Hand-over note: survey boat, visit to a water-survey outfitter

They fit out uncrewed boats, each to a single client's order, and want a bare boat from us: a small remote-controlled survey craft with its stand. They expect 60 a year. Works cost should stay near €9,000 without payload. We are a small plastics and light-metal shop. We can't laminate glass, and the volume won't pay for steel moulds.

**Transport**
- At most 2.0 m long and 550 mm wide; 800 mm high on its stand with the rod antennas unscrewed.
- Two people carry it: 45 kg at most, without payload.
- Laden, it hangs from two deck points or is hauled up a slip by the bow (450 N).

**Work**
- Payload 10 kg, up to 170 x 150 x 120 mm, kept dry, with 12 V and CAN.
- 4 hours at 1.5 m/s; short dashes at 5 m/s unladen.
- Laden draught at most 200 mm.
- Holds a survey line in a cross-wind.
- 25.9 V nominal battery, charged without tools.

**Their equipment**
- Four rod antennas with N plugs, 450 and 570 mm long, for links over 2 km. People grab them: 50 N at a tip.
- Two satellite antennas on 5/8-11 studs, at least 1 m apart.
- An all-round camera and a bow camera.

**Water and safety**
- Salt and fresh water, full sun, IP67.
- Laid on its side by a wash, it comes back up. Holed, it stays afloat until fetched.
- Swimmers come close: a 12 mm test finger must not reach anything that spins.
- Thrust stops within a second of pressing a stop on deck or losing command.
- Worn drive parts are changed at the bank, without opening the hull.

**Design reasoning**

**What governs**

The laden boat is about 46 kg, so it must displace 46 litres at 200 mm draught or less. The other governing cases are 450 N at the bow, 50 N at a rod tip, and a knock-down.

**1. One deep-V hull**

Two hulls inside 550 mm would be about 200 mm wide each. Battery, payload and electronics would have to queue end to end, and there would be another shell to tool. I choose one hull, nominally 1,750 x 480 mm, with 20° deadrise aft. A mean immersed section of 0.031 m² over a 1.5 m waterline gives 46 litres, at about 150 mm draught.

**2. Shells without laminate or steel moulds**

Hull and deck have 3 mm ASA walls and the pyramid on deck 2.5 mm, formed from thicker sheet (about 5 mm for the hull) in female tools, router-trimmed and painted. ASA stands sunlight. This serves the cost aim: three simple tools, and the rest is cut from sheet or made without tooling. Forming asks for draft, 2° at the seam, and rounded creases. A formed wall thickens toward its rim, so the frames stand 1.5 mm off it in paste, on nibs that are filed to fit. Printed nylon inwales lap the seam inside by 17 to 20 mm. Three bulkhead stations and two 12 mm stringers stiffen the bottom.

**3. Two jets, not propellers**

A 100 mm propeller under the hull would take the draught to at least 240 mm and leave blades within reach. Each jet has a 60 mm pump and a 38 mm nozzle. The grate's slots are 9 mm wide, and the widest opening at the stator's outlet is about 11 mm, so the test finger stays out.

At 8,000 rpm I estimate 100 to 140 N per jet, for 0.8 to 1.05 N m. The motor is rated 1.1 N m, so I drive directly, without a gearbox: 1.05 N m x 838 rad/s = 880 W. Only 5% is in hand, on an estimate; if the measured torque is higher, the impeller's pitch must come down. At 380 rpm/V, 25.9 V gives 9,800 rpm unloaded, which leaves room to govern 8,000; nearly flat, at 21 V, it gives only 7,980. Two 608 bearings take the thrust, through a shaft clip good for 800 N and a larger clip in their housing.

At 100 N the jet leaves at 9.4 m/s and carries 10.7 kg/s. At 5 m/s that leaves 47 N each, 94 N together. Planing drag at a fifth to a quarter of the unladen weight is 70 to 90 N. That is too close to show 5 m/s: drag has to be measured under tow, and mass or pump changed if it wins.

**4. Swinging nozzles**

With fixed nozzles 120 mm apart, 100 N ahead and 100 N astern turn the boat with 12 N m. Both nozzles at 30° give 2 x 100 x 0.5 x 0.6 m = 60 N m, so they swing.

A 140 N jet at 30° pushes 70 N sideways. If that acts halfway down the 42 mm nozzle, it is 1.5 N m. Through the 28 mm tiller and 20 mm horn, the servo sees about 0.9 N m at full lock, against 1.5 rated. The servo stays dry under the aft hatch, and its 4 mm stainless rod leaves through a bellows.

**5. Pumps that come out backwards**

The curved duct is sintered nylon, bonded in and sealed with paint. Everything that wears is separate. Undo the outside rod link and four transom screws, and the stator draws out with its nozzle, tail bush and wear ring. The ring's hard anodising isn't in the model yet. The impeller nut is then in reach. A zinc anode behind the impeller protects its aluminium in salt water; in fresh water zinc films over, so a magnesium one must take its place there; the parts list doesn't have it yet.

**6. A mast that floats**

A bare pole would lift the antennas but do nothing in a knock-down. A closed pyramid does both, with about 17 litres. Its roof is 210 mm above the deck's ridge. With the rods off, the antenna jacks top out at 704 mm above the floor.

A 50 N pull on a 570 mm rod acts 680 mm above the mount's foot: 34 N m, or about 135 MPa in the M16 stud with its 10 mm bore. 6061-T6 yields at about 240 MPa, but the nut's preload and the thread's notch come on top. A printed frame under the roof spreads the load. The satellite antennas go to bow and stern, 1.25 m apart.

**7. One large hatch, and a drawer**

A second hatch forward would be another leak path, so the electronics ride on a drawer that slides aft under the main hatch, once payload plate, posts and battery are out. The battery sits low between the stringers. The payload plate stands over it on 60 mm posts, with about 145 mm of height up to the cover. The hatch lies under the pyramid, so the charging port and main switch are on the side deck.

**8. Energy and stopping**

25.9 V x 35 Ah = 907 Wh, or 227 W over four hours. I expect about 10 N of drag at 1.5 m/s, which is 15 W of useful work. At 15% efficiency that draws 100 W, and electronics and payload add about 40 W. At full speed the two drives draw 84 A, so a dash empties the pack in 25 minutes.

The deck stop switch and a watchdog relay sit in series with the contactor's coil. Either one cuts both drives.

**9. Leads and hoses**

Power leads are short, because fuses, contactor and speed controllers share a tray behind the battery. Signal leads run in saddles under the side decks. Leads to the bow have loops for the drawer's stroke. The pyramid's five leads pass the deck in sealed adapters, with jumpers long enough to set it aside. Cooling water goes from each pump through motor mount and speed controller to the stern, in 4 mm hose.

**Making**

- ASA frames, covers and lids: laser-cut or routed sheet.
- Ducts, stators, nozzles, inwales, control box: sintered nylon, untooled at 60 boats a year.
- Trays, cradle, strap, backings: laser-cut 5052, with bends and clinched nuts where needed.
- Shafts, rings, housings, antenna mounts: turned. Impellers and motor mounts: milled.
- Bought: motors, controllers, servos, batteries, radios, cameras, antennas, seals, bearings.

**Assembly**

1. Bond stringers, bulkheads, foam and inwales into the hull.
2. Build each duct with its drive on the bench, bed it, then fit impeller and stator from aft.
3. Fit sounder, bilge pump, cradle, trays and drawer.
4. Fit out the deck and bond it on.
5. Strap in the battery, fit the payload plate, close the hatches and leak-test at 3 kPa.
6. Close the pyramid, plug in its jumpers and screw it down.

**Check against the brief**

- Length and width: met, about 1,743 mm of 2,000 to the stern's rounded corners and 484 mm of 550 over the quarter screws.
- Height, rods off: met, 704 mm of 800.
- Mass: the pieces add up to about 36 kg, or 38 with the stand. That overruns my 33 kg budget but stays below 45 kg; to be weighed.
- Draught: met by calculation, about 150 mm.
- Lifting and hauling: to be tested. At the bow, 450 N over 17,000 mm² of bonded backing is 0.03 MPa.
- Payload: room (145 mm high for 120), 12 V and CAN met; dryness and 10 kg on its posts to be tested.
- Four hours, 5 m/s and line-holding: to be tested.
- Battery voltage and tool-free charging: met.
- Two kilometres of radio: to be tested. The two roof rods stand only 72 mm apart; how they disturb each other has to be worked out.
- Rod pull: the stud's preload has to be worked out; stud, printed frame and N joint are to be tested.
- Satellite antennas: met, 1.25 m against 1 m. Both cameras are fitted, but each rod mount hides 13 to 14° from the all-round one. Four hide some 54°, so the all-round view is missed: the gaps need another camera, or the outfitter's consent, not yet asked.
- IP67, salt and sun: to be tested; 3 kPa finds leaks but is not a metre of water.
- Knock-down: I estimate recovery from 150° laden; to be tested. It does not right itself from fully inverted, which would take ballast.
- Holed: 24 litres of foam, 17 in the pyramid and 5 in the battery case make 46 against 46 kg, before the plastic's own volume; to be tested.
- Test finger: met at both ends of the pump. Missed at the swinging nozzles: they can still be touched, and could pinch a swimmer's fingers. Before release, they need a guard that leaves the jets free through their whole swing, pinches no finger at its own openings, and unscrews from outside for drive service. An opening that passes a 38 mm jet also lets in a hand, so it has to be worked out whether bars along the stream or a longer shroud keep fingers away. What it costs in thrust is to be tested: at 5 m/s, 94 N against 70 to 90 N of drag leaves only 4 to 24 N.
- Stop within a second: to be tested.
- Drive service from outside: met for impeller, wear ring, tail bush and anode; missed for shaft seals, bearings and the coupling's spider, which draw out forward, inside the hull. Before release, their housing must be changed to draw out aft, from outside the hull. Its 28 mm body can't pass the 18 mm shaft passage behind it, and the motor mount holds its collar from ahead. To be worked out are a wider passage that doesn't upset the flow in the intake, a hold against thrust both ways that is undone from outside, and a coupling that parts and meets again unseen, and brings its spider out too. The model does not yet have this change or the nozzle guard.
- Cost: not costed; the parts list has to be priced against €9,000. Formed shells, flat-cut sheet and untooled prints serve it.

The price of one dry hatch is access. Changing the battery means freeing the pyramid, undoing 14 hatch screws and lifting out the payload plate. Reaching the electronics means taking out the battery and the plate's posts as well.

design.py (build123d, millimetres) builds the pieces and their assembly, and ends with product, the parts list, where each made piece names the folder of its shop programs. Its other words: bodies: what moves as one, the first standing still; joins: how the copies of a body hold; joints: a tree, each at 0 in the pose drawn; loops: pins that close a linkage; cables: drawn only; order: each copy with the way it comes from, and how far; show: about six seconds of the product at work; slings: cloth or cord fast to two bodies; in_place: wound, tied or threaded where it sits; yearly: how many are made in a year; spec: the ratings, loads, sizes and flows of such a product; drives: what moves each axis; tools: tool points with their payload. Part 1 of 4:

FILE: design.py
"""JT-16 uncrewed surface vessel: a deep-V monohull with a buoyant antenna pyramid and two steerable waterjets, on its stand."""

import functools
import math

from build123d import *


# x runs aft from the bow tip, y to starboard, z up from the foot of the stand.

# ---------------------------------------------------------------- holes
M3_HOLE, M4_HOLE, M5_HOLE, M6_HOLE = 3.4, 4.5, 5.5, 6.6  # ISO 273, medium
M3_POCKET, M4_POCKET, M6_POCKET = 4, 5, 7  # for heat-set inserts
WASHERS = {3: (3.2, 7, 0.5), 4: (4.3, 9, 0.8), 6: (6.4, 18, 1.6), 16: (17, 28, 2.5)}  # bore, outside, thickness: ISO 7089; ISO 7093 for M6, ISO 7092 for M16
M12_HOLE, M16_HOLE = 12.5, 16.5  # for glands and panel parts
LEAD_IN = 0.5

# ---------------------------------------------------------------- hull and deck
SKIN = 3
SEAM = 318  # height of the bonded hull-to-deck seam
SEAM_DRAFT, OVERRUN = 2, 20  # each shell is lofted past the seam, and trimmed back to it
CREASE = 7  # how far the rounding of a chine or knuckle reaches along each panel
LENGTH, BEAM = 1750, 480
KEEL_AFT, DEADRISE = 56, 20  # the straight run of the bottom
CHINE_AFT = 198
RIDGE_X, RIDGE_Z, FORE_SLOPE, AFT_SLOPE = 1144, 374, 2, 3  # the deck's two planes meet at a ridge
TRANSOM_X, TRANSOM_RAKE, SWALLOW = 1702, 3, 10  # on the centre line at the seam; the wings sweep aft
JET_Y, JET_Z = 60, 135  # the two impeller shafts
WELL_X, WELL_ROOF, WELL_HALF, WELL_LEAN = 1648, 236, 112, 10  # the jet well in the transom; its half width at the roof
STERN_R = 8


def tan(degrees):
    return math.tan(math.radians(degrees))


def polar(radius, degrees):
    return radius * math.cos(math.radians(degrees)), radius * math.sin(math.radians(degrees))


CHINE_AFT_Z = KEEL_AFT + CHINE_AFT * tan(DEADRISE)
# Table of offsets: station, keel height, chine half breadth and height, half beam, knuckle and sheer heights, deck half breadth, droop of the deck
OFFSETS = [
    (0, 305, 4, 306, 12, 309, 323, 6, 6),
    (6, 302, 7, 303, 22, 308, 323, 12, 5),
    (20, 298, 10, 300, 35, 308, 323, 21, 2),
    (50, 290, 14, 294, 55, 307, 323, 37, 0),
    (120, 260, 18, 269, 88, 307, 324, 64, 0),
    (185, 217, 20, 232, 115, 308, 325, 88, 0),
    (240, 176, 22, 197, 134, 309, 326, 105, 0),
    (300, 141, 27, 167, 153, 310, 327, 121, 0),
    (362, 109, 50, 155, 170, 311, 328, 135, 0),
    (430, 73, 80, 149, 185, 312, 330, 149, 0),
    (470, 53, 94, 146, 192, 312, 331, 157, 0),
    (510, 45, 107, 143, 199, 313, 332, 164, 0),
    (560, 45, 121, 139, 206, 313, 334, 171, 0),
    (690, 45, 150, 133, 221, 313, 336, 182, 0),
    (850, 46, 175, 127, 231, 313, 338, 188, 0),
    (940, 48, 184, 125, 235, 311, 339, 190, 0),
    (1015, 51, 190, 125, 238, 302, 340, 190, 0),
    (1112, 55, 196, 127, 240, 289, 341, 190, 0),
    (1176, KEEL_AFT, CHINE_AFT, CHINE_AFT_Z, 240, 286, 341, 189, 0),
    (1600, KEEL_AFT, CHINE_AFT, CHINE_AFT_Z, 240, 282, 335, 187, 0),
    (1770, KEEL_AFT, CHINE_AFT, CHINE_AFT_Z, 240, 280, 330, 186, 0),
]
STATIONS = [0, 4, 10, 18, 30, 45, 65, 90, 120, *range(150, 600, 30), *range(600, 1080, 40), 1080, 1112, 1144, 1176, 1208, *range(1240, 1600, 60), 1600, 1685, 1770]

# ---------------------------------------------------------------- pyramid
ROOF_Z, ROOF_FRONT, ROOF_BACK, ROOF_HALF = 584, 1046, 1243, 84
NOSE_X, NOSE_Z, NOSE_HALF = 505, 371, 75
SLOPE_X, SLOPE_Z = 670, 386  # where the low nose turns into the front slope
WAIST_HALF = 160  # the widest point, on the deck's ridge
TAIL_X, TAIL_Z, TAIL_HALF = 1377, 392, 140
HOOD_X, HOOD_Z, HOOD_HALF = 950, 553, 38
LEDGE_X, LEDGE_Z, LEDGE_Y, LEDGE_HALF = 1141, 526, 100, 18  # where a white rod stands, and the flat round it
COVER_SKIN, COVER_R = 2.5, 6
COVER_GAP = 1  # under the rim, where the space below the pyramid's floor drains and breathes
FLOOR_Z, FLOOR_T = 398, 3  # a bonded floor closes the pyramid, which so floats a boat that is knocked down
HAND_HOLE_X, HAND_RING_T, HAND_LID_T = 1170, 11, 5  # in that floor, under the mounts' nuts
VENT_X = 760  # one membrane vent in the deck and one in the pyramid's floor
# The pyramid's five leads pass its floor and the deck in sealed adapters, with a jumper between
FEEDS = {"Cellular modem": "Coax", "Video radio": "Coax", "Dome camera": "Camera", "Telemetry radio": "Coax", "Control receiver": "Coax"}
DECK_FEED_X, FLOOR_FEED_X, FEED_Y, FEED_PITCH = 800, 815, 10, 18
# SMA, 1/4-36 UNS, and M8 x 1: thread, pitch, hole, width across flats, a straight plug's length, and the lead's diameter
CONNECTORS = {"Coax": (6.35, 25.4 / 36, 6.5, 8, 17, 3), "Camera": (8, 1, 8.5, 10, 30, 4)}
FEED_FLANGE, FEED_OUT, FEED_IN, PLUG_ON, PLUG_NUT, PLUG_BOOT = 2, 9, 14, 5, 8, 14

# ---------------------------------------------------------------- hatches and deck fittings
COAMING = [(846, 106), (RIDGE_X, 146), (1360, 128)]  # half outline of the raised hatch under the pyramid
COAMING_Z, COAMING_LEAN, LAND, HATCH_R, HATCH_EDGE, HATCH_SCREW_INSET, HATCH_POCKET = 386, 12, 28, 9, 5, 11.5, (M4_POCKET, 10)
FRAME_T, HATCH_T = 12, 5
GASKET_T, GASKET_GROOVE = 4, 2.7  # foam, squeezed by a third when a cover closes hard
HATCH_GROOVE, HATCH_GROOVE_W, HATCH_GASKET_W = 21.5, 10, 8  # its middle line lies inside the screws
HATCH_TOP = COAMING_Z + HATCH_T
CHARGE_AT, MAIN_SWITCH_AT, SWITCH_HOLE = (1295, 166), (1340, 166), 19.5  # on the starboard side deck
PORT_X, PORT_D, PORT_T, PORT_HOLE, PORT_CLEAR = 1537, 220, 8, 188, 144  # the round aft hatch
LID_D, LID_CIRCLE, RING_CIRCLE = 177, 165, 200
CORD, CORD_ROOM, CORD_GROOVE = 3, 2.4, 3.9  # O-rings in printed grooves: squeezed 20%, give or take 8
LID_GROOVE = [(PORT_CLEAR / 2 + 2 + width, z) for width, z in ((CORD_GROOVE, 0), (CORD_GROOVE, -CORD_ROOM), (0, -CORD_ROOM), (0, 0))]
PUCK_X, PUCK_D, PUCK_H, PUCK_FLANGE, PUCK_NECK, PUCK_CIRCLE = 287, 78, 19, 104, 12, 86
PUCK_STUD, PUCK_PITCH, LEAD_BORE = 15.875, 25.4 / 11, 10  # 5/8-11 UNC survey antenna mount; its bore, like a rod mount's, passes an SMA plug
EYE_X, STERN_EYE_X, EYE_SPAN, EYE_ROD, EYE_RISE, EYE_BEND, EYE_LEG = 104, 1686, 50, 6, 15, 9, 19
EYE_THREAD_LENGTH = 23
BACKING_T, BOW_BACKING, STERN_BACKING = 5, [(60, 30), (215, 84)], (1638, 1692, 150)  # bonded under the eyes, out to the deck's edges
BOW_CAMERA_X, BOW_LENS_Z, BOW_CAMERA_STUD, SWITCH_X = 156, 24, 18, 1664  # the lens looks over the bow eye
LIGHT_X, LIGHT_Y, LIGHT_SCREWS = 538, 146, 60
NOSE_LUG_X, NOSE_LUG_Y, TAIL_LUG_X, TAIL_LUG_Y, LUG_T = 465, 38, 1428, 116, 10
LUG_W, LUG_TAIL, LUG_SCREW_Z, LUG_SCREW_Y = 28, 22, 10, 7
NOSE_LEAN, TAIL_LEAN = 25, 3
QUARTER_X, QUARTER_Z, QUARTER_PITCH, QUARTER_T = 1520, 310.5, (72, 28), 4  # the four screws in each quarter
DOME_X, DOME_D, DOME_H, DOME_RING_D, DOME_RING_T, DOME_CIRCLE = 1128, 62, 54, 100, 7, 44
GREY_X, GREY_Y, GREY_LENGTH, WHITE_LENGTH, ROD_D, ROD_MOUNT_H = 1215, 36, 570, 448, 22, 107
N_THREAD, N_PITCH, N_LENGTH, N_FLANGE, N_CRIMP = 15.875, 25.4 / 24, 10, 3, 14  # N bulkhead jack, 5/8-24 UNEF on both sides of its flange
ROD_FOOT = ROD_MOUNT_H + N_FLANGE
MAST_PLATE, MAST_RIB, MAST_BOSS = 3, 4, (27, 26)  # the frame inside the pyramid

# ---------------------------------------------------------------- structure and trays
BULKHEADS, BULKHEAD_T = (520, 822, 1196), 4
STRINGER_Y, STRINGER_T, STRINGER_Z, STRINGER_END = 100, 12, 175, 1340
INWALE_ENDS, INWALE_Z, INWALE_T, INWALE_LAP, INWALE_ROOM = (30, 560, 1150, 1728), 301, 3, 20, 24  # three strips a side lap hull and deck; they stand on steps in the bulkheads
INWALE_NIBS, NIB_W, NIB_LENGTH = (150, 200, 250, 300, 430, 480, 530, 600, 680, 760, 840, 920, 1110, 1240, 1300, 1360, 1420, 1620, 1680), 5, 30
BOND, SEAM_BOND = 0.1, 0.15  # glue lines: on flat faces, and between the rims of hull and deck
PASTE, LAP_PASTE = 1.5, 1  # a formed wall is thicker toward its rim, so frames and inwales stand off it there in paste, on nibs that are filed to fit
TRAY_T, SHEET_T, SHEET_R = 3, 2, 2
TRAY_TOP = STRINGER_Z + TRAY_T
CLINCH_HOLE = {4: 5.4, 5: 6.4}
SHOE_SCREWS, DRAWER_SCREW, BATTERY_TRAY_SCREWS, DRIVE_TRAY_SCREWS = (533, 545), 830, (866, 1022, 1178), (1214, 1304)
DRAWER_HALF, DRAWER_SHOULDER, DRAWER_END, SHOE_W, SHOE_LIP, SHOE_WEDGE = 110, 556, 839, 22, 10, 6  # the fore tray slides aft under the hatch
DRIVE_TRAY_END = 1356
SADDLES, SADDLE_Y, SADDLE_DROP = (1000, 1100, 1500), 164, 10
BATTERY_X, BATTERY, BATTERY_Z = 1030, (257, 155, 124), 97
CRADLE_LENGTH, CRADLE_HALF, CRADLE_FLANGE, PAD_T, PAD_SQUEEZE = 340, 78, 111, 4, 1.3
STRAP_W, STRAP_HALF, STRAP_FLANGE, STRAP_SCREWS = 56, 129, 158, [(x, y) for x in (-147, 147) for y in (-16, 16)]
BATTERY_SOCKETS = {"plus": (104, -60), "minus": (104, -42), "charge": (104, 50)}
PAYLOAD_PLATE, PAYLOAD_POSTS = [(925, 80), (980, 95), (1118, 95)], [(x, y) for x in (990, 1105) for y in (-89, 89)]  # it stands on the cradle, over the battery
PAYLOAD_NUTS, PAYLOAD_STRAPS, PAYLOAD_SLOT_Y, WEBBING = [(x, y) for x in (940, 1100) for y in (-50, 50)], (970, 1065), 72, (25, 1.2)
BOX_X, BOX, BOX_WALL, BOX_RIM, BOX_LID_T = 722, (140, 196, 48), 3, 9, 4
BOX_LIP, BOX_GASKET = 6, (-4, 0)  # the rim inside the wall; the gasket lies between these two offsets of the outside
BOX_LUGS = [(x, y) for x in (-87, 87) for y in (-76, 76)]
BOX_LID_SCREWS = [(x, y) for x in (-74, 74) for y in (-60, 60)] + [(x, y) for x in (-35, 35) for y in (-102, 102)]
BOX_GLANDS, PAYLOAD_SOCKET, BOX_GLAND_Z = [(1, -48), (1, -16), (1, 16), (-1, -14), (-1, 14)], (1, 48), 26
BOARD, BOARD_T, BOARD_Y, BOARD_Z, BOARD_HOLES = (120, 84), 1.6, 45, 10, [(x, y) for x in (-55, 55) for y in (-37, 37)]
POWER_PLUGS = {"battery": (51, -20), "coil": (52, -10.5), "stop": (52, -1.5), "precharge": (52, 8.5), "pump": (52, 20), "backup": (-51, -20), "port light": (-52, -4), "starboard light": (-52, 8),
               "link": (-22, 36), "port servo": (13, 35), "starboard servo": (35, 35)}
CONTROL_PLUGS = {"port drive": (52, -26), "starboard drive": (52, -14), "sounder": (52, 0), "payload": (52, 20), "link": (-22, -36),
                 "GNSS receiver": (-52, -22), "Control receiver": (-52, -7), "Telemetry radio": (-52, 8), "Video radio": (-52, 23), "Cellular modem": (-22, 36)}
SHELF, SPACER = (188, 212), 60  # the radios' shelf stands on spacers that also hold the box down
# bought units on lugs: centre x, y, and the case's length, width and height
RADIOS = {"Control receiver": (0, -84, 80, 44, 18), "Telemetry radio": (0, -28, 80, 44, 22), "Video radio": (0, 28, 80, 44, 26), "Cellular modem": (0, 84, 80, 44, 24)}
FORE_UNITS = {"GNSS receiver": (578, 56, 64, 60, 26), "Backup battery": (578, -56, 70, 60, 40)}
DRIVE_UNITS = {"Contactor": (1240, 0, 44, 64, 58), "Fuse block": (1314, 0, 48, 76, 26)}
POST_PITCH, FUSE_POSTS = 10, (-3, -1.5, 0, 1.5, 3)  # a unit's terminals stand in two rows, so many pitches from its middle
CONTROLLER = (1280, 64, 84, 44, 30)
UNIT_LUG, UNIT_LUG_T = 6, 3
SOUNDER_X, SOUNDER_Y, SOUNDER_D = 1244, 48, 44
BILGE_AT, BILGE_PUMP, BILGE_SPOUT, BILGE_HOSE, BILGE_OUTLET_Z = (1244, -30), (50, 60), (42, 18), (10, 13), 214  # the hose's bore and outside

# ---------------------------------------------------------------- waterjets; lengths run aft from just behind the impeller
JET_X = 1572
PUMP_BORE, NOZZLE_BORE, TIP_GAP, DUCT_WALL = 60, 38, 0.25, 4
KEEL_DROP = (JET_Z - KEEL_AFT - JET_Y * tan(DEADRISE)) * math.cos(math.radians(DEADRISE))  # from the shaft to the bottom's outside
INTAKE_ANGLE, INTAKE_BEND = 33, 55
INTAKE_MID, INTAKE, FLANGE, FLANGE_T = -126, (116, 58), (164, 102), 5
INTAKE_R = 20
GRATE_T, GRATE_SLOTS, GRATE_SLOT, GRATE_BAR = 3, 5, 9, 3
GRATE_SCREWS = [(x, way * y) for x, y in ((-70, 30), (0, 41), (70, 30)) for way in (-1, 1)]
RING_FROM, RING_TO, RING_D = -32, 6, 66
BOWL_FROM, BOWL_TO, BOWL_D, BOWL_PLAY, TUNNEL_D, BOWL_GROOVES = -2, 30, 71, 0.6, 73, (10, 26)  # the stator plugs into the duct through the transom
TRANSOM_FLANGE_D = 88
TRANSOM_AT = WELL_X - JET_X
TRANSOM_SCREWS = [(y, z) for y in (-38, 38) for z in (-24, 24)]
TUNNEL_HOLE, DUCT_SCREW_HOLE = 76, 7  # in the hull: a duct may lie 1.5 off, as the wall under it varies
SPIGOT_D, PIVOT_PLATE = 46, TRANSOM_AT + 7
PIVOT_AT, PIVOT_BOSS, NOZZLE_LENGTH = 112, 36, 42
SHOULDER_D, SHOULDER_L, END_PLAY, PIVOT_PLAY = 5, 6, 0.2, 0.5
TILLER, HORN, STEER = 28, 20, 45  # the horn's swing each way turns the nozzle 30 degrees
TILLER_Z, EYE_REACH, EYE_THREAD = 65, 16, 9
SERVO_AT, SERVO_Y, SERVO_Z = -25, TILLER + HORN, 21  # inboard, under the aft hatch
ROD_Z = TILLER_Z + SHOULDER_L / 2
BOOT_FLANKS, BOOT_FLANK, BOOT_FOLD = 15, 3, 3.5  # the bellows' flanks, each so long and so deep, fold and unfold over the rod's whole stroke
SERVO_SCREWS, SERVO_FLANGE = [(x, y) for x in (-34, 14) for y in (-5, 5)], 27  # standard servo, holes 48 x 10
OUTLET_AT, DRAIN_Z, TAP_AT = (26, 70), 82, 18
TAP_Z, BARB_THREAD, BARB_LENGTH, HOSE_ON = 48, 7, 14, 9
SHAFT_D, SHAFT_FROM, SHAFT_TO, THREAD_FROM, TAIL_FROM, TAIL_D, FLAT = 8, -184, 24, -8, 7, 6, 3.5
HUB_FROM, HUB_LENGTH, HUB_D, PIN_D, PIN_LENGTH, ANODE_T = -36, 29, 24, 3, 16, 3
BLADES, BLADE_PITCH, BLADE_WRAP, BLADE_T, BLADE_ROOT = 3, 48, 95, 2.4, 2  # at 8000 rpm the pump takes 0.8 to 1.05 N m, and thrusts 100 to 140 N
VANES, VANE_T, BUSH_FROM, BUSH_LENGTH, BUSH_D = 8, 2, 9, 14, 10  # the vanes stand too close for a finger
PAD_AT, BEARINGS_AT, BEARING_D, BEARING_W, SEALS_AT, SEAL_D = -165, -167, 22, 7, -149, 16  # 608 bearings in seats k5 and M7; 8 x 16 x 7 seals
HOUSING_D, COLLAR_D, COLLAR_T, HOUSING_END = 28, 42, 5, -133
HOUSING_BORE, HOUSING_GROOVE, HOUSING_GROOVE_AT, HOUSING_GROOVE_W = 28.4, 24.4, -141, 3.4  # O-ring 24 x 2.5, squeezed 20%
WEEP_AT, WEEP_D = -151, 2.5  # between seals and bearings: a leak runs out to the bilge pump
CLIP_T, CLIP_GROOVE, CLIP_PLAY = 0.8, 7.6, 0.1  # DIN 471, 8 x 0.8: 800 N in its groove against 140 N of thrust
MOUNT, MOUNT_LENGTH, MOUNT_FLOOR, MOUNT_ROOM, MOUNT_BOLTS, WATERWAY = 62, 46, 12, 38, 26.5, 18
MOUNT_POCKET, MOUNT_TIP_ROOM = 9, 10  # in the duct: each insert's pocket, and the narrower room for its screw's tip, stop short of the intake
MOTOR_AT = PAD_AT - MOUNT_LENGTH
MOTOR_D, MOTOR_LENGTH, MOTOR_CIRCLE, MOTOR_PILOT = 50, 66, 30, 16
COUPLING_D, COUPLING_LENGTH, COUPLING_AT, SET_SCREWS = 20, 25, -184.5, 8

# ---------------------------------------------------------------- stand
STAND_X, STAND_LENGTH, STAND_HALF, STAND_H, SIDE_T, CHOCK_T, HOUSED = 850, 596, 165, 109, 12, 18, 5
CHOCKS = (STAND_X, 1325)  # the aft one stands clear of the intakes
CHOCK_PAD, CHOCK_PAD_Y = 50, 122


# ================================================================ the skin
def offsets(x):
    """The table's row at any station, on fair curves that never overshoot."""
    k = max(i for i in range(len(OFFSETS) - 1) if OFFSETS[i][0] <= max(x, 0))
    rate = lambda i, c: (OFFSETS[i + 1][c] - OFFSETS[i][c]) / (OFFSETS[i + 1][0] - OFFSETS[i][0])

    def slope(i, c):
        p, q = rate(max(i - 1, 0), c), rate(min(i, len(OFFSETS) - 2), c)
        return 2 * p * q / (p + q) if p * q > 0 else 0

    a, b = OFFSETS[k], OFFSETS[k + 1]
    h = b[0] - a[0]
    t = (x - a[0]) / h
    return [(1 + 2 * t) * (1 - t) ** 2 * a[c] + t * (1 - t) ** 2 * h * slope(k, c) + t * t * (3 - 2 * t) * b[c] + t * t * (t - 1) * h * slope(k + 1, c) for c in range(1, len(a))]


def deck_z(x):
    return RIDGE_Z - abs(x - RIDGE_X) * tan(FORE_SLOPE if x < RIDGE_X else AFT_SLOPE)


def hull_corners(x):
    """Keel, chine, knuckle and a point above the seam."""
    keel, chine, chine_z, beam, knuckle, *_ = offsets(x)
    return [Vector(x, 0, keel), Vector(x, chine, chine_z), Vector(x, beam - (SEAM - knuckle) * tan(SEAM_DRAFT), knuckle), Vector(x, beam + OVERRUN * tan(SEAM_DRAFT), SEAM + OVERRUN)]


def deck_corners(x):
    """A point below the seam, sheer, deck edge and crown."""
    *_, beam, _, sheer, deck, droop = offsets(x)
    top = deck_z(x) - droop
    return [Vector(x, beam + OVERRUN * tan(SEAM_DRAFT), SEAM - OVERRUN), Vector(x, beam - (sheer - SEAM) * tan(SEAM_DRAFT), sheer), Vector(x, deck, top), Vector(x, 0, top)]


def inset(corners, x, wall):
    """The half section at x, with each panel moved inward by wall, square to its surface."""
    points = corners(x)
    if not wall:
        return points
    runs = [b - a for a, b in zip(corners(x - 0.5), corners(x + 0.5))]
    normals = [Vector(0, a.Z - b.Z, b.Y - a.Y).normalized() for a, b in zip(points, points[1:])]
    moved = []
    for k, (point, run) in enumerate(zip(points, runs)):
        n, m = normals[max(k - 1, 0)], normals[min(k, len(normals) - 1)]
        if point.Y == 0:
            n = Vector(0, -m.Y, m.Z)
        d, e = (wall * math.hypot(1, run.dot(v)) for v in (n, m))
        c = n.dot(m)
        moved.append(point + ((n * d + m * e) / (1 + c) if c > 0.9 else (n * (d - c * e) + m * (e - c * d)) / (1 - c * c)))
    return moved


def frame_line(corners, x, wall):
    """The closed section at x, port and starboard, with its creases rounded."""
    half = inset(corners, x, wall)
    port = [Vector(p.X, -p.Y, p.Z) for p in half if abs(p.Y) > 1e-6]
    line = port[::-1] + half if corners is hull_corners else half[:-1] + port[::-1]
    edges, last = [], line[0]
    for a, b, c in zip(line, line[1:], line[2:]):
        bend = (b - a).get_angle(c - b)
        reach = max(CREASE - 2 * wall * tan(bend / 4) * math.hypot(1, tan(bend / 2)), 1)
        start, end = (b + (p - b) * (reach / math.hypot((p - b).length, 2.4 * reach)) for p in (a, c))
        edges += [Edge.make_line(last, start), Edge.make_bezier(start, b, end)]
        last = end
    return Wire([*edges, Edge.make_line(last, line[-1]), Edge.make_line(line[-1], line[0])])


def girth(x, along, wall):
    """A point of the starboard side, so far along the section from the seam: up the deck, or down the hull."""
    point = frame_line(deck_corners if along > 0 else hull_corners, x, wall).position_at(OVERRUN + abs(along), PositionMode.LENGTH)
    return Vector(x, abs(point.Y), point.Z)


def facet(a, b, c):
    """The plane through three points; its normal points to the side from which they run anticlockwise."""
    a, b, c = Vector(a), Vector(b), Vector(c)
    return Plane(a, z_dir=(b - a).cross(c - a))


def both_sides(plane):
    o, n = plane.origin, plane.z_dir
    return [plane, Plane((o.X, -o.Y, o.Z), z_dir=(n.X, -n.Y, n.Z))]


def faceted(planes, wall=0.0):
    """The convex solid behind all these planes, each moved inward by wall."""
    solid = Solid.make_box(2400, 900, 700, Plane((-200, -450, 0)))
    for plane in planes:
        solid = solid.split(plane.offset(-wall), Keep.BOTTOM)
    return solid


def leaning(point, normal, lean):
    """A plane through point whose level normal is tipped up by lean degrees."""
    return Plane(point, z_dir=Vector(normal).normalized() + Vector(0, 0, tan(lean)))


def astern(rake, wall):
    """All that lies behind the swallow-tailed transom."""
    return faceted(both_sides(leaning((TRANSOM_X, 0, SEAM), (-1, tan(SWALLOW), 0), rake)), -wall)


def jet_well(wall):
    side = leaning((WELL_X, WELL_HALF, WELL_ROOF), (-tan(SWALLOW), 1, 0), WELL_LEAN)
    return faceted([leaning((WELL_X, 0, JET_Z), (-1, 0, 0), TRANSOM_RAKE), Plane.XY.offset(WELL_ROOF), *both_sides(side)], -wall)


def creases(solid, where, convex):
    """The outside (or inside) corners of a solid among the edges that where() picks."""
    faces, found = {}, []
    for face in solid.faces():
        for edge in face.edges():
            faces.setdefault(edge, []).append(face)
    for edge, pair in faces.items():
        if len(pair) == 2 and where(edge):
            n, m = (face.normal_at(edge @ 0.5) for face in pair)
            if n.get_angle(m) > 2 and solid.is_inside(edge @ 0.5 + (n - m).normalized() * 0.3) != convex:
                found.append(edge)
    return found


@functools.cache
def hull_body(wall=0.0):
    """The hull's outside as a solid up past the seam, or with wall the room inside it."""
    with BuildPart() as body:
        add(Solid.make_loft([frame_line(hull_corners, x + wall * (x < 100) * (1 - x / 100), wall) for x in STATIONS]))
        add(astern(TRANSOM_RAKE, wall), mode=Mode.SUBTRACT)
        add(jet_well(wall), mode=Mode.SUBTRACT)
        for convex, radius in ((False, STERN_R + wall), (True, STERN_R - wall)):
            fillet(creases(body.part, lambda e: e.bounding_box().min.X > 1600 and e.center().Z < SEAM + 15, convex), radius)
    return body.part


def inside_line(half, inward):
    """The corners of a symmetric outline, anticlockwise, moved inward."""
    points = [Vector(x, -y) for x, y in half] + [Vector(x, y) for x, y in half[::-1]]
    normals = [Vector(a.Y - b.Y, b.X - a.X).normalized() for a, b in zip(points, points[1:] + points[:1])]
    return [tuple(p + (n + m) * (inward / (1 + n.dot(m))))[:2] for p, n, m in zip(points, normals[-1:] + normals, normals)]


def coaming_line(inward):
    return inside_line(COAMING, inward)


@functools.cache
def deck_body(wall=0.0):
    with BuildPart() as body:
        add(Solid.make_loft([frame_line(deck_corners, x + wall * (x < 100) * (1 - x / 100), wall) for x in STATIONS]))
        add(astern(-TRANSOM_RAKE, wall), mode=Mode.SUBTRACT)
        fillet(creases(body.part, lambda e: e.bounding_box().min.X > 1600 and e.center().Z > SEAM - 15, True), STERN_R - wall)
        line = coaming_line(0)
        sides = [leaning((*a, COAMING_Z), (b[1] - a[1], a[0] - b[0], 0), COAMING_LEAN) for a, b in zip(line, line[1:] + line[:1])]
        add(rounded([*sides, Plane.XY.offset(COAMING_Z), Plane((0, 0, 330), z_dir=(0, 0, -1))], wall, 6))
        fillet(creases(body.part, lambda e: 800 < e.center().X < 1400 and e.center().Z > 350, False), 6 + wall)
    return body.part


def rounded(planes, wall, radius):
    """A faceted solid with all its edges above the deck rounded."""
    solid = faceted(planes, wall)
    return solid.fillet(radius - wall, [e for e in solid.edges() if e.bounding_box().max.Z > 340])


WAIST, SHOULDER = (RIDGE_X, WAIST_HALF, RIDGE_Z), (ROOF_FRONT, ROOF_HALF, ROOF_Z)
FORE_FLANK = facet(WAIST, (NOSE_X, NOSE_HALF, deck_z(NOSE_X)), SHOULDER)
AFT_FLANK = facet(WAIST, SHOULDER, (TAIL_X, TAIL_HALF, deck_z(TAIL_X)))
FRONT_SLOPE = facet((SLOPE_X, 0, SLOPE_Z), (ROOF_FRONT, 0, ROOF_Z), SHOULDER)
BACK_SLOPE = facet((TAIL_X, 0, TAIL_Z), (TAIL_X, 1, TAIL_Z), (ROOF_BACK, 0, ROOF_Z))


@functools.cache
def pyramid_body(wall=0.0):
    """The pyramid's outside as a solid down past the deck, or with wall the room inside it."""
    foot = Plane((0, 0, 330 - wall), z_dir=(0, 0, -1)).offset(wall)
    flanks = [*both_sides(FORE_FLANK), *both_sides(AFT_FLANK), leaning((TAIL_X, 0, TAIL_Z), (1, 0, 0), TAIL_LEAN), foot]
    nose = [leaning((NOSE_X, 0, deck_z(NOSE_X)), (-1, 0, 0), NOSE_LEAN), facet((NOSE_X, 0, NOSE_Z), (SLOPE_X, 0, SLOPE_Z), (SLOPE_X, 1, SLOPE_Z)), leaning((SLOPE_X + 50, 0, 0), (1, 0, 0), 0)]
    with BuildPart() as body:
        add(faceted([*flanks, FRONT_SLOPE, BACK_SLOPE, Plane.XY.offset(ROOF_Z), leaning((SLOPE_X - 50, 0, 0), (-1, 0, 0), 0)], wall))
        add(faceted([*flanks, *nose], wall))
        above = lambda e: e.bounding_box().max.Z > 340
        fillet(creases(body.part, above, False), 120 + wall)
        fillet(creases(body.part, above, True), COVER_R - wall)
        # the hood on the front slope
        top = facet((HOOD_X, 0, HOOD_Z), (ROOF_FRONT, 0, ROOF_Z - 2), (ROOF_FRONT, 1, ROOF_Z - 2))
        add(rounded([top, leaning((HOOD_X, 0, HOOD_Z), (-1, 0, 0), 35), *both_sides(leaning((HOOD_X, HOOD_HALF, HOOD_Z), (0, 1, 0), 20)), leaning((ROOF_FRONT - 2 + wall, 0, 0), (1, 0, 0), 0), Plane((0, 0, 480), z_dir=(0, 0, -1))], wall, COVER_R))
        fillet(creases(body.part, lambda e: e.center().Z > 500, False), 3 + wall)
        # a bracket in each flank, and a notch above it, give a white rod its ledge
        ledge = Vector(LEDGE_X, LEDGE_Y, LEDGE_Z)
        cheeks = [leaning(ledge + Vector(*polar(LEDGE_HALF, a)), (*polar(1, a), 0), 2) for a in (35, 90, 145)]
        bracket = rounded([Plane.XY.offset(LEDGE_Z), *cheeks, Plane((0, 76, 0), z_dir=(0, -1, 0)), Plane((0, 0, 440), z_dir=(0, 0, -1))], wall, 5)
        walls = [leaning(ledge + Vector(*polar(reach, a)), (*polar(1, a), 0), -lean) for reach, a, lean in ((20, 195, 14), (17, 270, 14), (20, 345, 3))]
        notch = rounded([Plane(ledge, z_dir=(0, 0, -1)), *walls, Plane((0, 140, 0), z_dir=(0, 1, 0)), Plane.XY.offset(620)], -wall, 3)
        add([notch, notch.mirror(Plane.XZ)], mode=Mode.SUBTRACT)
        add([bracket, bracket.mirror(Plane.XZ)])
    return body.part


def under_deck(gap=0.0):
    """All that lies under the deck's two planes."""
    return faceted([Plane((RIDGE_X, 0, RIDGE_Z + gap), z_dir=(way * tan(slope), 0, 1)) for way, slope in ((-1, FORE_SLOPE), (1, AFT_SLOPE))]) + Solid.make_box(2400, 900, 300, Plane((-200, -450, 0)))


# ================================================================ where things lie
def facing(point, way):
    """A place whose z axis points that way."""
    return Location(Plane(point, x_dir=(0, 1, 0) if abs(Vector(way).normalized().Y) < 0.9 else (1, 0, 0), z_dir=way))


def circle(diameter, count, first=0):
    return [polar(diameter / 2, first + 360 * k / count) for k in range(count)]


def spots(points, z=0.0, on=Location()):
    return [on * Pos(x, y, z) for x, y in points]


def shifted(places, z, over=False):
    """The same places, z further along their own axes, and turned over if asked."""
    return [place * Pos(0, 0, z) * Rot(180 * over, 0, 0) for place in places]


def on_deck(x, y=0):
    return Pos(x, y, deck_z(x)) * Rot(0, -FORE_SLOPE if x < RIDGE_X else AFT_SLOPE, 0)


def on_well(y, z):
    """On the outside of the jet well's front wall."""
    return facing((WELL_X + (z - JET_Z) * tan(TRANSOM_RAKE), y, z), (1, 0, -tan(TRANSOM_RAKE)))


def axial(x, y=0, z=0, way=1):
    """In a jet's own frame, pointing aft or forward."""
    return facing((x, y, z), (way, 0, 0))


def intake(side):
    """In a jet's own frame: the middle of the intake on the bottom's outside, pointing into the hull."""
    return Rot(side * DEADRISE, 0, 0) * Pos(INTAKE_MID, 0, -KEEL_DROP)


def lugs(x, y, length, *_):
    return [(x + way * (length / 2 + UNIT_LUG), y) for way in (-1, 1)]


def on_stringers(stations):
    return [(x, side * STRINGER_Y) for x in stations for side in SIDES]


def bottom_z(x, y, wall=0.0):
    keel, chine = inset(hull_corners, x, wall)[:2]
    return keel.Z + (chine.Z - keel.Z) * y / chine.Y


def inboard(*places):
    """Places in the port jet's frame; the starboard jet has them on its other side."""
    return [jet * Pos(0, -2 * place.position.Y * (side > 0), 0) * place for jet, side in zip(JETS, SIDES) for place in places]


def of_kind(places, kind):
    return [place for place, its in zip(places, 2 * [*FEEDS.values()]) if its == kind]


SIDES = (-1, 1)  # port, starboard
JETS = [Pos(JET_X, side * JET_Y, JET_Z) for side in SIDES]
INTAKES = [jet * intake(side) for jet, side in zip(JETS, SIDES)]
GRATE_HOLES = [hole for place in INTAKES for hole in shifted(spots(GRATE_SCREWS, on=place), 0, over=True)]
SOUNDER = Pos(SOUNDER_X, SOUNDER_Y, KEEL_AFT + SOUNDER_Y * tan(DEADRISE)) * Rot(180 + DEADRISE, 0, 0)
OUTLETS = [on_well(side * (JET_Y + OUTLET_AT[0]), JET_Z + OUTLET_AT[1]) for side in SIDES]
BILGE = Pos(*BILGE_AT, bottom_z(BILGE_AT[0], -BILGE_AT[1], SKIN + BOND)) * Rot(-DEADRISE, 0, 0)
BILGE_OUTLET = on_well(0, BILGE_OUTLET_Z)
DRAIN = on_well(0, DRAIN_Z)
BOOT_AT = TRANSOM_AT + ROD_Z * tan(TRANSOM_RAKE)
QUARTER_SPOTS = [(a * QUARTER_PITCH[0] / 2, b * QUARTER_PITCH[1] / 2) for b in (-1, 1) for a in (-1, 1)]
QUARTER_HOLES = [facing((QUARTER_X + x, side * (BEAM / 2 - (abs(QUARTER_Z + z - SEAM) - 3) * tan(SEAM_DRAFT)), QUARTER_Z + z), (0, side, 0)) for x, z in QUARTER_SPOTS for side in SIDES]
PORT = on_deck(PORT_X)
PUCKS = [on_deck(PUCK_X), PORT * Pos(0, 0, PORT_T)]
EYES = [on_deck(EYE_X), on_deck(STERN_EYE_X) * Rot(0, 0, 90)]
EYE_HOLES = [hole for eye in EYES for hole in spots(circle(EYE_SPAN, 2), on=eye)]
LIGHTS = [on_deck(LIGHT_X, side * LIGHT_Y) for side in SIDES]
LIGHT_HOLES = [hole for light in LIGHTS for hole in spots(circle(LIGHT_SCREWS, 2), on=light)]
NOSE_LUGS = [on_deck(NOSE_LUG_X, side * NOSE_LUG_Y) for side in SIDES]
TAIL_LUGS = [on_deck(TAIL_LUG_X, side * TAIL_LUG_Y) for side in SIDES]
TAIL_FOOT = TAIL_X + (TAIL_Z - deck_z(TAIL_X)) * tan(TAIL_LEAN)
NOSE_FACE = [facing((NOSE_X + LUG_SCREW_Z * tan(NOSE_LEAN), side * NOSE_LUG_Y, deck_z(NOSE_X) + LUG_SCREW_Z), (-1, 0, tan(NOSE_LEAN))) for side in SIDES]
TAIL_FACE = [facing((TAIL_FOOT - LUG_SCREW_Z * tan(TAIL_LEAN), side * TAIL_LUG_Y, deck_z(TAIL_X) + LUG_SCREW_Z), (1, 0, tan(TAIL_LEAN))) for side in SIDES]
LUG_SPOTS = circle(2 * LUG_SCREW_Y, 2)
LUG_HOLES = [hole for face in NOSE_FACE + TAIL_FACE for hole in spots(LUG_SPOTS, on=face)]
CORNERS = coaming_line(HATCH_SCREW_INSET)
HATCH_SCREWS = [(a[0] + (b[0] - a[0]) * k / gaps, a[1] + (b[1] - a[1]) * k / gaps) for a, b, gaps in zip(CORNERS, CORNERS[1:] + CORNERS[:1], (3, 2, 2, 2, 3, 2)) for k in range(gaps)]
SADDLE_PLACES = [on_deck(x, side * SADDLE_Y) * Pos(0, 0, -SKIN - BOND) * Rot(180, 0, 0) for side in SIDES for x in SADDLES]
WHITE_RODS = [Pos(LEDGE_X, side * LEDGE_Y, LEDGE_Z) for side in SIDES]
GREY_RODS = [Pos(GREY_X, side * GREY_Y, ROOF_Z) for side in SIDES]
DOME = Pos(DOME_X, 0, ROOF_Z)
UNDER_FLOOR = Pos(0, 0, FLOOR_Z) * Rot(180, 0, 0)
HAND_HOLE = UNDER_FLOOR * Pos(HAND_HOLE_X, 0, -FLOOR_T)
DECK_FEEDS = [on_deck(DECK_FEED_X, -FEED_Y - k * FEED_PITCH) for k in range(len(FEEDS))]
FLOOR_FEEDS = [UNDER_FLOOR * Pos(FLOOR_FEED_X, -FEED_Y - k * FEED_PITCH) for k in range(len(FEEDS))]
VENTS = [on_deck(VENT_X), UNDER_FLOOR * Pos(VENT_X, 0)]
BOW_CAMERA, STOP_SWITCH, MAIN_SWITCH, CHARGING_PORT = on_deck(BOW_CAMERA_X), on_deck(SWITCH_X), on_deck(*MAIN_SWITCH_AT), on_deck(*CHARGE_AT)
BACKINGS = shifted([on_deck(EYE_X), on_deck(STERN_EYE_X)], -SKIN - BOND - BACKING_T)
BOX_AT = Pos(BOX_X, 0, TRAY_TOP)
BOX_WALL_HOLES = [facing((way * BOX[0] / 2, y, BOX_GLAND_Z), (way, 0, 0)) for way, y in (*BOX_GLANDS, PAYLOAD_SOCKET)]
BOARD_SCREWS = [(x, y + side * BOARD_Y) for side in SIDES for x, y in BOARD_HOLES]
CONTROLLERS = [(CONTROLLER[0], side * CONTROLLER[1], *CONTROLLER[2:]) for side in SIDES]
FORE_TRAY_NUTS = [p for unit in FORE_UNITS.values() for p in lugs(*unit)] + [(BOX_X + x, y) for x, y in BOX_LUGS]
DRIVE_TRAY_NUTS = [p for unit in (*DRIVE_UNITS.values(), *CONTROLLERS) for p in lugs(*unit)]
SHELF_NUTS = [p for unit in RADIOS.values() for p in lugs(*unit)]
STRINGER_INSERTS = [*SHOE_SCREWS, DRAWER_SCREW, *BATTERY_TRAY_SCREWS, *DRIVE_TRAY_SCREWS]
MOUNT_HOLES = [(a * MOUNT_BOLTS, b * MOUNT_BOLTS) for a in (-1, 1) for b in (-1, 1)]

# Holes through the three shells: their places on the outside, and their diameter
HULL_HOLES = [
    (GRATE_HOLES + [jet * axial(TRANSOM_AT + 1, y, z) for jet in JETS for y, z in TRANSOM_SCREWS], DUCT_SCREW_HOLE), ([jet * axial(TRANSOM_AT + 2) for jet in JETS], TUNNEL_HOLE),
    ([SOUNDER], SOUNDER_D + 0.5), (OUTLETS, 8.5), ([DRAIN], M12_HOLE), ([BILGE_OUTLET], M16_HOLE), (QUARTER_HOLES[:4], M4_HOLE), (inboard(axial(BOOT_AT, TILLER, ROD_Z)), 13),
]
DECK_HOLES = [
    ([BOW_CAMERA, PUCKS[0], VENTS[0]], M12_HOLE), (spots(circle(PUCK_CIRCLE, 4, 45), on=PUCKS[0]) + LIGHT_HOLES, M4_HOLE),
    (EYE_HOLES + LIGHTS + NOSE_LUGS + TAIL_LUGS, M6_HOLE), (spots(HATCH_SCREWS, COAMING_Z) + spots(circle(RING_CIRCLE, 6, 30), on=PORT), M4_HOLE),
    ([STOP_SWITCH, MAIN_SWITCH], SWITCH_HOLE), ([CHARGING_PORT], M16_HOLE), (QUARTER_HOLES[4:], M4_HOLE), *((of_kind(DECK_FEEDS, kind), sizes[2]) for kind, sizes in CONNECTORS.items()),
]
PYRAMID_HOLES = [(WHITE_RODS + GREY_RODS + [DOME], M16_HOLE), (spots(circle(DOME_CIRCLE, 3), on=DOME), M4_HOLE), (LUG_HOLES, M3_HOLE)]


# ================================================================ features that many pieces share
def holes(places, diameter, depth, above=0.0):
    """Flat-bottomed holes into the piece being built, down each place's z axis."""
    add([Solid.make_cylinder(diameter / 2, depth + above, Plane.XY.offset(-depth)).moved(place) for place in places], mode=Mode.SUBTRACT)


def lead_in(place, diameter):
    """Chamfers the mouth of a bore in the piece being built."""
    add(Solid.make_cone(diameter / 2 - LEAD_IN, diameter / 2 + LEAD_IN, 2 * LEAD_IN, Plane.XY.offset(-2 * LEAD_IN)).moved(place), mode=Mode.SUBTRACT)


def bosses(places, diameter, height):
    add([Solid.make_cylinder(diameter / 2, height).moved(place) for place in places])


def outline(points, radius=0.0, plane=Plane.XY):
    """A closed sketch through these corners."""
    with BuildSketch(plane) as sketch:
        with BuildLine():
            Polyline(*points, close=True)
        make_face()
        if radius:
            fillet(sketch.vertices(), radius)
    return sketch.sketch


def turn(profile):
    """Revolves a profile of (radius, height) about z, in the piece being built."""
    revolve(outline(profile, plane=Plane.XZ), Axis.Z)


def plate(points, thickness, radius=0.0):
    extrude(outline(points, radius), thickness, dir=(0, 0, 1))


def mirrored(half):
    """A whole outline from its half on the +y side."""
    return [*half, *((x, -y) for x, y in half[::-1] if y)]


def rectangle(length, width, x=0.0):
    return mirrored([(x - length / 2, width / 2), (x + length / 2, width / 2)])


def other_hand(part):
    with BuildPart() as other:
        add(mirror(part, Plane.XZ, mode=Mode.PRIVATE))
    return other.part


def hat(length, half, height, flange):
    """A bent hat section along x: feet on z = 0 out to flange, twice as wide as half inside, height to the top's outer face."""
    t, r = SHEET_T, SHEET_R
    with BuildSketch(Plane.YZ) as section:
        with BuildLine():
            side = [(flange, 0), (flange, t), (half + t, t), (half + t, height)], [(half, height - t), (half, 0)]
            Polyline(*side[0], *((-y, z) for y, z in side[0][::-1]), *((-y, z) for y, z in side[1][::-1]), *side[1], close=True)
        make_face()
        for corners, radius in (([(half + t, t), (half, height - t)], r), ([(half + t, height), (half, 0)], r + t)):
            fillet([v for v in section.vertices() if any(math.dist((abs(v.X), v.Y), c) < 0.01 for c in corners)], radius)
    extrude(section.sketch, length / 2, both=True)


# ================================================================ shells
def make_hull():
    with BuildPart() as hull:
        add(hull_body())
        split(bisect_by=Plane.XY.offset(SEAM - SEAM_BOND / 2), keep=Keep.BOTTOM)
        add(hull_body(SKIN), mode=Mode.SUBTRACT)
        with BuildSketch(Plane.XY.offset(KEEL_AFT)):  # the intakes
            with Locations(*[(place.position.X, place.position.Y) for place in INTAKES]):
                RectangleRounded(*INTAKE, INTAKE_R)
        extrude(amount=JET_Z - KEEL_AFT, mode=Mode.SUBTRACT)
        for places, diameter in HULL_HOLES:
            holes(places, diameter, SKIN + 5, above=2)
    return hull.part


def make_deck():
    with BuildPart() as deck:
        add(deck_body())
        split(bisect_by=Plane.XY.offset(SEAM + SEAM_BOND / 2), keep=Keep.TOP)
        add(deck_body(SKIN), mode=Mode.SUBTRACT)
        extrude(outline(coaming_line(LAND), HATCH_R, Plane.XY.offset(COAMING_Z)), SKIN + 1, both=True, mode=Mode.SUBTRACT)
        holes([Pos(PORT_X, 0, RIDGE_Z)], PORT_HOLE, 40)
        for places, diameter in DECK_HOLES:
            holes(places, diameter, SKIN + 2, above=2)
    return deck.part


def make_pyramid():
    with BuildPart() as pyramid:
        add(pyramid_body())
        add(pyramid_body(COVER_SKIN), mode=Mode.SUBTRACT)
        add(under_deck(COVER_GAP), mode=Mode.SUBTRACT)
        for places, diameter in PYRAMID_HOLES:
            holes(places, diameter, COVER_SKIN + 1, above=1)
    return pyramid.part


def make_pyramid_floor():  # pushed up until it meets the leaning walls, and bonded all round with a fillet of paste
    top = Plane.XY.offset(FLOOR_Z + FLOOR_T)
    room = faceted([*both_sides(FORE_FLANK), *both_sides(AFT_FLANK), FRONT_SLOPE, BACK_SLOPE], COVER_SKIN + BOND).split(top, Keep.TOP)
    corners = sorted((v.X, v.Y) for v in room.faces().sort_by(Axis.Z)[0].vertices() if v.Y > 0)
    flat = lambda places: spots([(place.position.X, place.position.Y) for place in places], FLOOR_T)
    with BuildPart() as floor:
        plate(mirrored(corners), FLOOR_T, 10)
        holes(flat([HAND_HOLE]), LID_D + 1, FLOOR_T)
        holes(flat(VENTS[1:]), M12_HOLE, FLOOR_T)
        for kind, (_, _, hole, *_) in CONNECTORS.items():
            holes(flat(of_kind(FLOOR_FEEDS, kind)), hole, FLOOR_T)
    return floor.part


def make_hand_hole_ring():  # bonded on the floor; its pockets are blind
    clear, seat, rim = PORT_CLEAR / 2, LID_D / 2, RING_CIRCLE / 2
    with BuildPart() as ring:
        turn([(clear, -HAND_RING_T), (seat, -HAND_RING_T), (seat, -3), (rim, -3), (rim, -BOND), (seat, -BOND), (seat, 0), *LID_GROOVE, (clear, 0)])
        holes(spots(circle(LID_CIRCLE, 6)), M4_POCKET, HAND_RING_T - 2)
    return ring.part


def make_hand_hole_lid():
    with BuildPart() as lid:
        bosses([Location()], LID_D, HAND_LID_T)
        holes(spots(circle(LID_CIRCLE, 6), HAND_LID_T), M4_HOLE, HAND_LID_T)
    return lid.part


# ================================================================ structure
def nibbed(a, b):
    """An edge of a bulkhead, with a nib in its middle that reaches across the paste to the skin."""
    start, end = Vector(a), Vector(b)
    along, half = (end - start).normalized(), min(NIB_LENGTH, (end - start).length - 8) / 2
    out = Vector(-along.Y, along.X) * (PASTE - BOND / 2)
    return [a, *(tuple((start + end) / 2 + along * reach + out * proud)[:2] for reach, proud in ((-half - 2, 0), (-half, 1), (half, 1), (half + 2, 0))), b]


def bulkhead_line(x):
    """Half a bulkhead as (height, half breadth), in two stretches that meet at the stringer: a limber hole at the keel, a step for the inwale, corners clipped for the fillets."""
    (keel, bilge, *_), (_, chine, knuckle, _) = (inset(hull_corners, x, SKIN + gap) for gap in (BOND / 2, PASTE))
    _, sheer, edge, crown = inset(deck_corners, x + BULKHEAD_T * (x > RIDGE_X), SKIN + PASTE)
    toward = lambda a, b, reach=CREASE: (a.Z + (b - a).normalized().Z * reach, a.Y + (b - a).normalized().Y * reach)
    foot = lambda y: (keel.Z + (bilge.Z - keel.Z) * y / bilge.Y, y)
    inner, outer = (STRINGER_Y + way * (STRINGER_T / 2 + BOND) for way in (-1, 1))
    step, post = INWALE_Z - BOND, sheer.Y - INWALE_ROOM
    high = toward(knuckle, chine, max(CREASE, knuckle.Z - step + 3))
    side = [toward(bilge, keel), *nibbed(toward(chine, knuckle), high), (step, high[1]), (step, post),
            (min(sheer.Z + (edge.Z - sheer.Z) * (sheer.Y - post) / (sheer.Y - edge.Y), crown.Z) - 1, post), *nibbed(toward(edge, crown, 8), toward(edge, crown, 46 if x < RIDGE_X else 28))]
    return [foot(14), foot(inner)], [foot(outer)] * (x > BULKHEADS[0]) + side


def bulkhead(half_line, window=None):
    """Lies flat, with the hull's y along x and its z along y."""
    with BuildPart() as frame:
        plate([(y, z) for z, y in mirrored(half_line)], BULKHEAD_T)
        if window:
            low, high, half, radius = window
            with BuildSketch():
                with Locations((0, (low + high) / 2)):
                    RectangleRounded(2 * half, high - low, radius)
            extrude(amount=BULKHEAD_T, mode=Mode.SUBTRACT)
    return frame.part


SILL_Z = STRINGER_Z - 10


def make_fore_bulkhead():
    floor, side = bulkhead_line(BULKHEADS[0])
    return bulkhead(floor + side, (318, 338, 30, 8))


def make_mid_bulkhead():
    """An arch from stringer to stringer, through which the fore tray slides."""
    _, side = bulkhead_line(BULKHEADS[1])
    return bulkhead([(SILL_Z, side[0][1]), *side], (SILL_Z - 4, 325, DRAWER_HALF + 4, 10))


def make_mid_floor():
    """Carries the bottom between the stringers, under the arch."""
    floor, _ = bulkhead_line(BULKHEADS[1])
    return bulkhead([*floor, (SILL_Z, floor[-1][1])])


def make_aft_bulkhead():
    floor, side = bulkhead_line(BULKHEADS[2])
    return bulkhead([*floor, *((STRINGER_Z + BOND, y) for _, y in (floor[-1], side[0])), *side], (188, 400, 160, 14))


STRINGER_FROM = BULKHEADS[0] + BULKHEAD_T
STRINGER_HOLES = [(x, 138) for x in (915, 975, 1070, 1130, 1260)]
STRINGER_POCKETS, STRINGER_POCKET = [facing((x, STRINGER_Z, STRINGER_T / 2), (0, 1, 0)) for x in STRINGER_INSERTS], (M4_POCKET, 12)


def make_stringer():
    """Lies flat, with the hull's x along x and its z along y."""
    foot = [(x, bottom_z(x, STRINGER_Y + STRINGER_T / 2, SKIN + BOND)) for x in (STRINGER_FROM, 570, 620, 680, 750, 820, 900, 1000, 1100, 1176, STRINGER_END)]
    with BuildPart() as stringer:
        plate([*foot, (STRINGER_END, STRINGER_Z), (STRINGER_FROM, STRINGER_Z)], STRINGER_T)
        holes(spots(STRINGER_HOLES, STRINGER_T), 36, STRINGER_T)
        holes(STRINGER_POCKETS, *STRINGER_POCKET)
    return stringer.part


def inwale_line(x):
    """Its back follows hull and deck round their creases, a paste line off them."""
    back = [girth(x, INWALE_LAP * k / 6.5, SKIN + LAP_PASTE) for k in (-6.5, -5.5, -4.5, -3.5, -2.5, -1.5, -0.5, 0.5, 1.5, 2.5, 3.5, 4.5, 5.5, 6.5)]
    low, high = (end + (near - end).cross(Vector(way, 0, 0)).normalized() * INWALE_T for end, near, way in ((back[0], back[1], -1), (back[-1], back[-2], 1)))
    return Wire([Edge.make_spline(back, parameters=range(len(back))), Edge.make_line(back[-1], high), Edge.make_line(high, low), Edge.make_line(low, back[0])])

def nib(x, along):
    """A short rib on an inwale's back, which reaches across the paste to the skin."""
    corners = [(along + way * NIB_W / 2, SKIN + gap) for way, gap in ((-1, 1.5 * BOND), (1, 1.5 * BOND), (1, LAP_PASTE + 1), (-1, LAP_PASTE + 1))]
    return Solid.make_loft([Wire.make_polygon([girth(x + way * NIB_LENGTH / 2, *corner) for corner in corners]) for way in SIDES])


QUARTER_PLATE, QUARTER_PLATE_Y = (QUARTER_PITCH[0] + 26, QUARTER_PITCH[1] + 12), BEAM / 2 - 10


@functools.cache
def inwale(number):
    """One of the three starboard strips; the last has a land for the quarter plate, and turns the corner to back half the transom."""
    start, end = INWALE_ENDS[number] + 1, INWALE_ENDS[number + 1]
    with BuildPart() as strip:
        add(Solid.make_loft([inwale_line(x) for x in (start, *(x for x in STATIONS if start + 10 < x < end - 10), end)]))
        add([nib(x, along) for x in INWALE_NIBS if start < x < end for along in (-13.5, 15 if x <= 300 else 4)])
        split(bisect_by=Plane.XY.offset(INWALE_Z), keep=Keep.TOP)
        if end == INWALE_ENDS[-1]:
            (length, height), skin = QUARTER_PLATE, lambda z: (BEAM / 2 - SKIN - BOND - abs(z - SEAM) * tan(SEAM_DRAFT), z)
            low, high = QUARTER_Z - height / 2, QUARTER_Z + height / 2 - 2
            extrude(outline([(QUARTER_PLATE_Y, low), skin(low), skin(SEAM), skin(high), (QUARTER_PLATE_Y, high)], plane=Plane.YZ.offset(QUARTER_X)), length / 2, both=True)
            with Locations((QUARTER_X, QUARTER_PLATE_Y, QUARTER_Z)):
                Box(length + 2, QUARTER_T, height + 2, align=(Align.CENTER, Align.MAX, Align.CENTER), mode=Mode.SUBTRACT)
            holes(QUARTER_HOLES[1::2], M4_HOLE + 1, 12)
            wing = outline([(1, INWALE_Z), (228, INWALE_Z), (228, SEAM + 5), (195, SEAM + 15), (1, SEAM + 15)], plane=Plane.YZ.offset(TRANSOM_X - 20))
            add(Solid.extrude(wing.face(), (70, 0, 0)) & astern(0, SKIN + LAP_PASTE + INWALE_T + 1))
            extrude(outline([(end - 20, 234), (end + 5, 234), (end + 10, 227), (end + 5, 205)], plane=Plane.XY.offset(SEAM - 3)), 9, both=True)
            for rake in (TRANSOM_RAKE, -TRANSOM_RAKE):
                add(astern(rake, SKIN + LAP_PASTE), mode=Mode.SUBTRACT)
    return strip.part


def make_starboard_fore_inwale():
    return inwale(0)


def make_starboard_mid_inwale():
    return inwale(1)


def make_starboard_aft_inwale():
    return inwale(2)


def make_port_fore_inwale():
    return other_hand(inwale(0))


def make_port_mid_inwale():
    return other_hand(inwale(1))


def make_port_aft_inwale():
    return other_hand(inwale(2))


def make_bow_backing():
    with BuildPart() as backing:
        plate(mirrored([(x - EYE_X, y) for x, y in BOW_BACKING]), BACKING_T, 8)
        holes(spots(circle(EYE_SPAN, 2), BACKING_T), M6_HOLE, BACKING_T)
        holes([Pos((BACKINGS[0].inverse() * BOW_CAMERA).position.X, 0, BACKING_T)], M12_HOLE, BACKING_T)
    return backing.part


def make_stern_backing():
    front, back, half = STERN_BACKING[0] - STERN_EYE_X, STERN_BACKING[1] - STERN_EYE_X, STERN_BACKING[2]
    with BuildPart() as backing:
        plate(mirrored([(front, half), (back + half * tan(SWALLOW), half), (back, 0)]), BACKING_T, 8)
        holes(spots(circle(EYE_SPAN, 2, 90), BACKING_T), M6_HOLE, BACKING_T)
        holes([Pos((BACKINGS[1].inverse() * STOP_SWITCH).position.X, 0, BACKING_T)], SWITCH_HOLE, BACKING_T)
    return backing.part


def make_quarter_plate():
    with BuildPart() as pad:
        plate(rectangle(*QUARTER_PLATE), QUARTER_T, 4)
        holes(spots(QUARTER_SPOTS, QUARTER_T), 4, QUARTER_T)
    return pad.part


# Closed-cell floats: section, and length. The strip is bevelled with a hot wire, for which the saw stands
FLOATS = {
    "bow": ([(-38, 166), (0, 132), (38, 166), (141, 296), (-141, 296)], 180),
    "mid": ([(116, 112), (166, 134), (218, 296), (116, 296)], 366),
    "aft": ([(132, 109), (193, 132), (230, 278), (132, 278)], 420),
}


def float_block(name):
    section, length = FLOATS[name]
    with BuildPart() as block:
        extrude(outline(section), length / 2, both=True)
    return block.part


def make_bow_float():
    return float_block("bow")


def make_mid_float():
    return float_block("mid")


def make_aft_float():
    return float_block("aft")


# ================================================================ hatches
def hatch_groove(width):
    """A band along the gasket's middle line."""
    with BuildSketch() as band:
        for inward, mode in ((HATCH_GROOVE - width / 2, Mode.ADD), (HATCH_GROOVE + width / 2, Mode.SUBTRACT)):
            add(outline(coaming_line(inward), HATCH_R + LAND - inward), mode=mode)
    return band.sketch


def make_hatch_frame():  # its pockets are blind, so that no water passes the screws
    with BuildPart() as frame:
        plate(coaming_line(HATCH_EDGE), FRAME_T, 6)
        extrude(outline(coaming_line(LAND), HATCH_R), FRAME_T, dir=(0, 0, 1), mode=Mode.SUBTRACT)
        holes(spots(HATCH_SCREWS, FRAME_T), *HATCH_POCKET)
    return frame.part


def make_hatch_gasket():
    with BuildPart() as gasket:
        extrude(hatch_groove(HATCH_GASKET_W), GASKET_T, dir=(0, 0, 1))
    return gasket.part


def make_hatch_cover():  # lies groove up
    with BuildPart() as cover:
        plate(coaming_line(HATCH_EDGE), HATCH_T, 6)
        extrude(Pos(0, 0, HATCH_T) * hatch_groove(HATCH_GROOVE_W), GASKET_GROOVE, dir=(0, 0, -1), mode=Mode.SUBTRACT)
        holes(spots(HATCH_SCREWS, HATCH_T), M4_HOLE, HATCH_T)
    return cover.part


def make_aft_hatch_ring():
    clear, seat, spigot, rim = PORT_CLEAR / 2, LID_D / 2 + 0.5, PORT_HOLE / 2 - 1, PORT_D / 2
    with BuildPart() as ring:
        turn([(clear, -12), (spigot, -12), (spigot, 0), (rim, 0), (rim, PORT_T), (seat, PORT_T), (seat, 0), *LID_GROOVE, (clear, 0)])
        fillet(ring.edges().filter_by(GeomType.CIRCLE).group_by(Axis.Z)[-1].sort_by(SortBy.RADIUS)[-1], 5)
        holes(spots(circle(RING_CIRCLE, 6, 30), PORT_T), M4_HOLE, PORT_T)
        holes(spots(circle(LID_CIRCLE, 6)), M4_POCKET, 10)
    return ring.part


def make_aft_hatch_lid():
    with BuildPart() as lid:
        bosses([Location()], LID_D, PORT_T)
        holes(spots(circle(LID_CIRCLE, 6) + circle(PUCK_CIRCLE, 4, 45), PORT_T), M4_HOLE, PORT_T)
        holes([Pos(0, 0, PORT_T)], M12_HOLE, PORT_T)
    return lid.part


def hold_down(place, face):
    """A lug that lies on the deck round its screw; its knuckle is bonded to the pyramid's face, and screwed to it from inside."""
    wall = Plane(place.inverse() * face)
    way, reach = math.copysign(1, wall.origin.X), abs(wall.origin.X) + 6
    top = (wall.origin + wall.z_dir * 9).Z + 4.5
    side = [(-LUG_TAIL, 0), (-LUG_TAIL, LUG_T / 2), (-10, LUG_T), (reach - 26, LUG_T), (reach - 17, top), (reach, top), (reach, 0)]
    with BuildPart() as lug:
        extrude(outline([(way * x, z) for x, z in side], plane=Plane.XZ), LUG_W / 2, both=True)
        extrude(outline(rectangle(2 * (reach + LUG_TAIL), LUG_W, way * reach), 8), top, dir=(0, 0, 1), mode=Mode.INTERSECT)
        split(bisect_by=wall, keep=Keep.TOP)
        holes([Pos(0, 0, LUG_T)], M6_HOLE, LUG_T)
        holes(shifted(spots(LUG_SPOTS, on=wall.location), 0, over=True), M3_POCKET, 7.5)
    return lug.part


def make_nose_lug():
    return hold_down(NOSE_LUGS[0], NOSE_FACE[0])
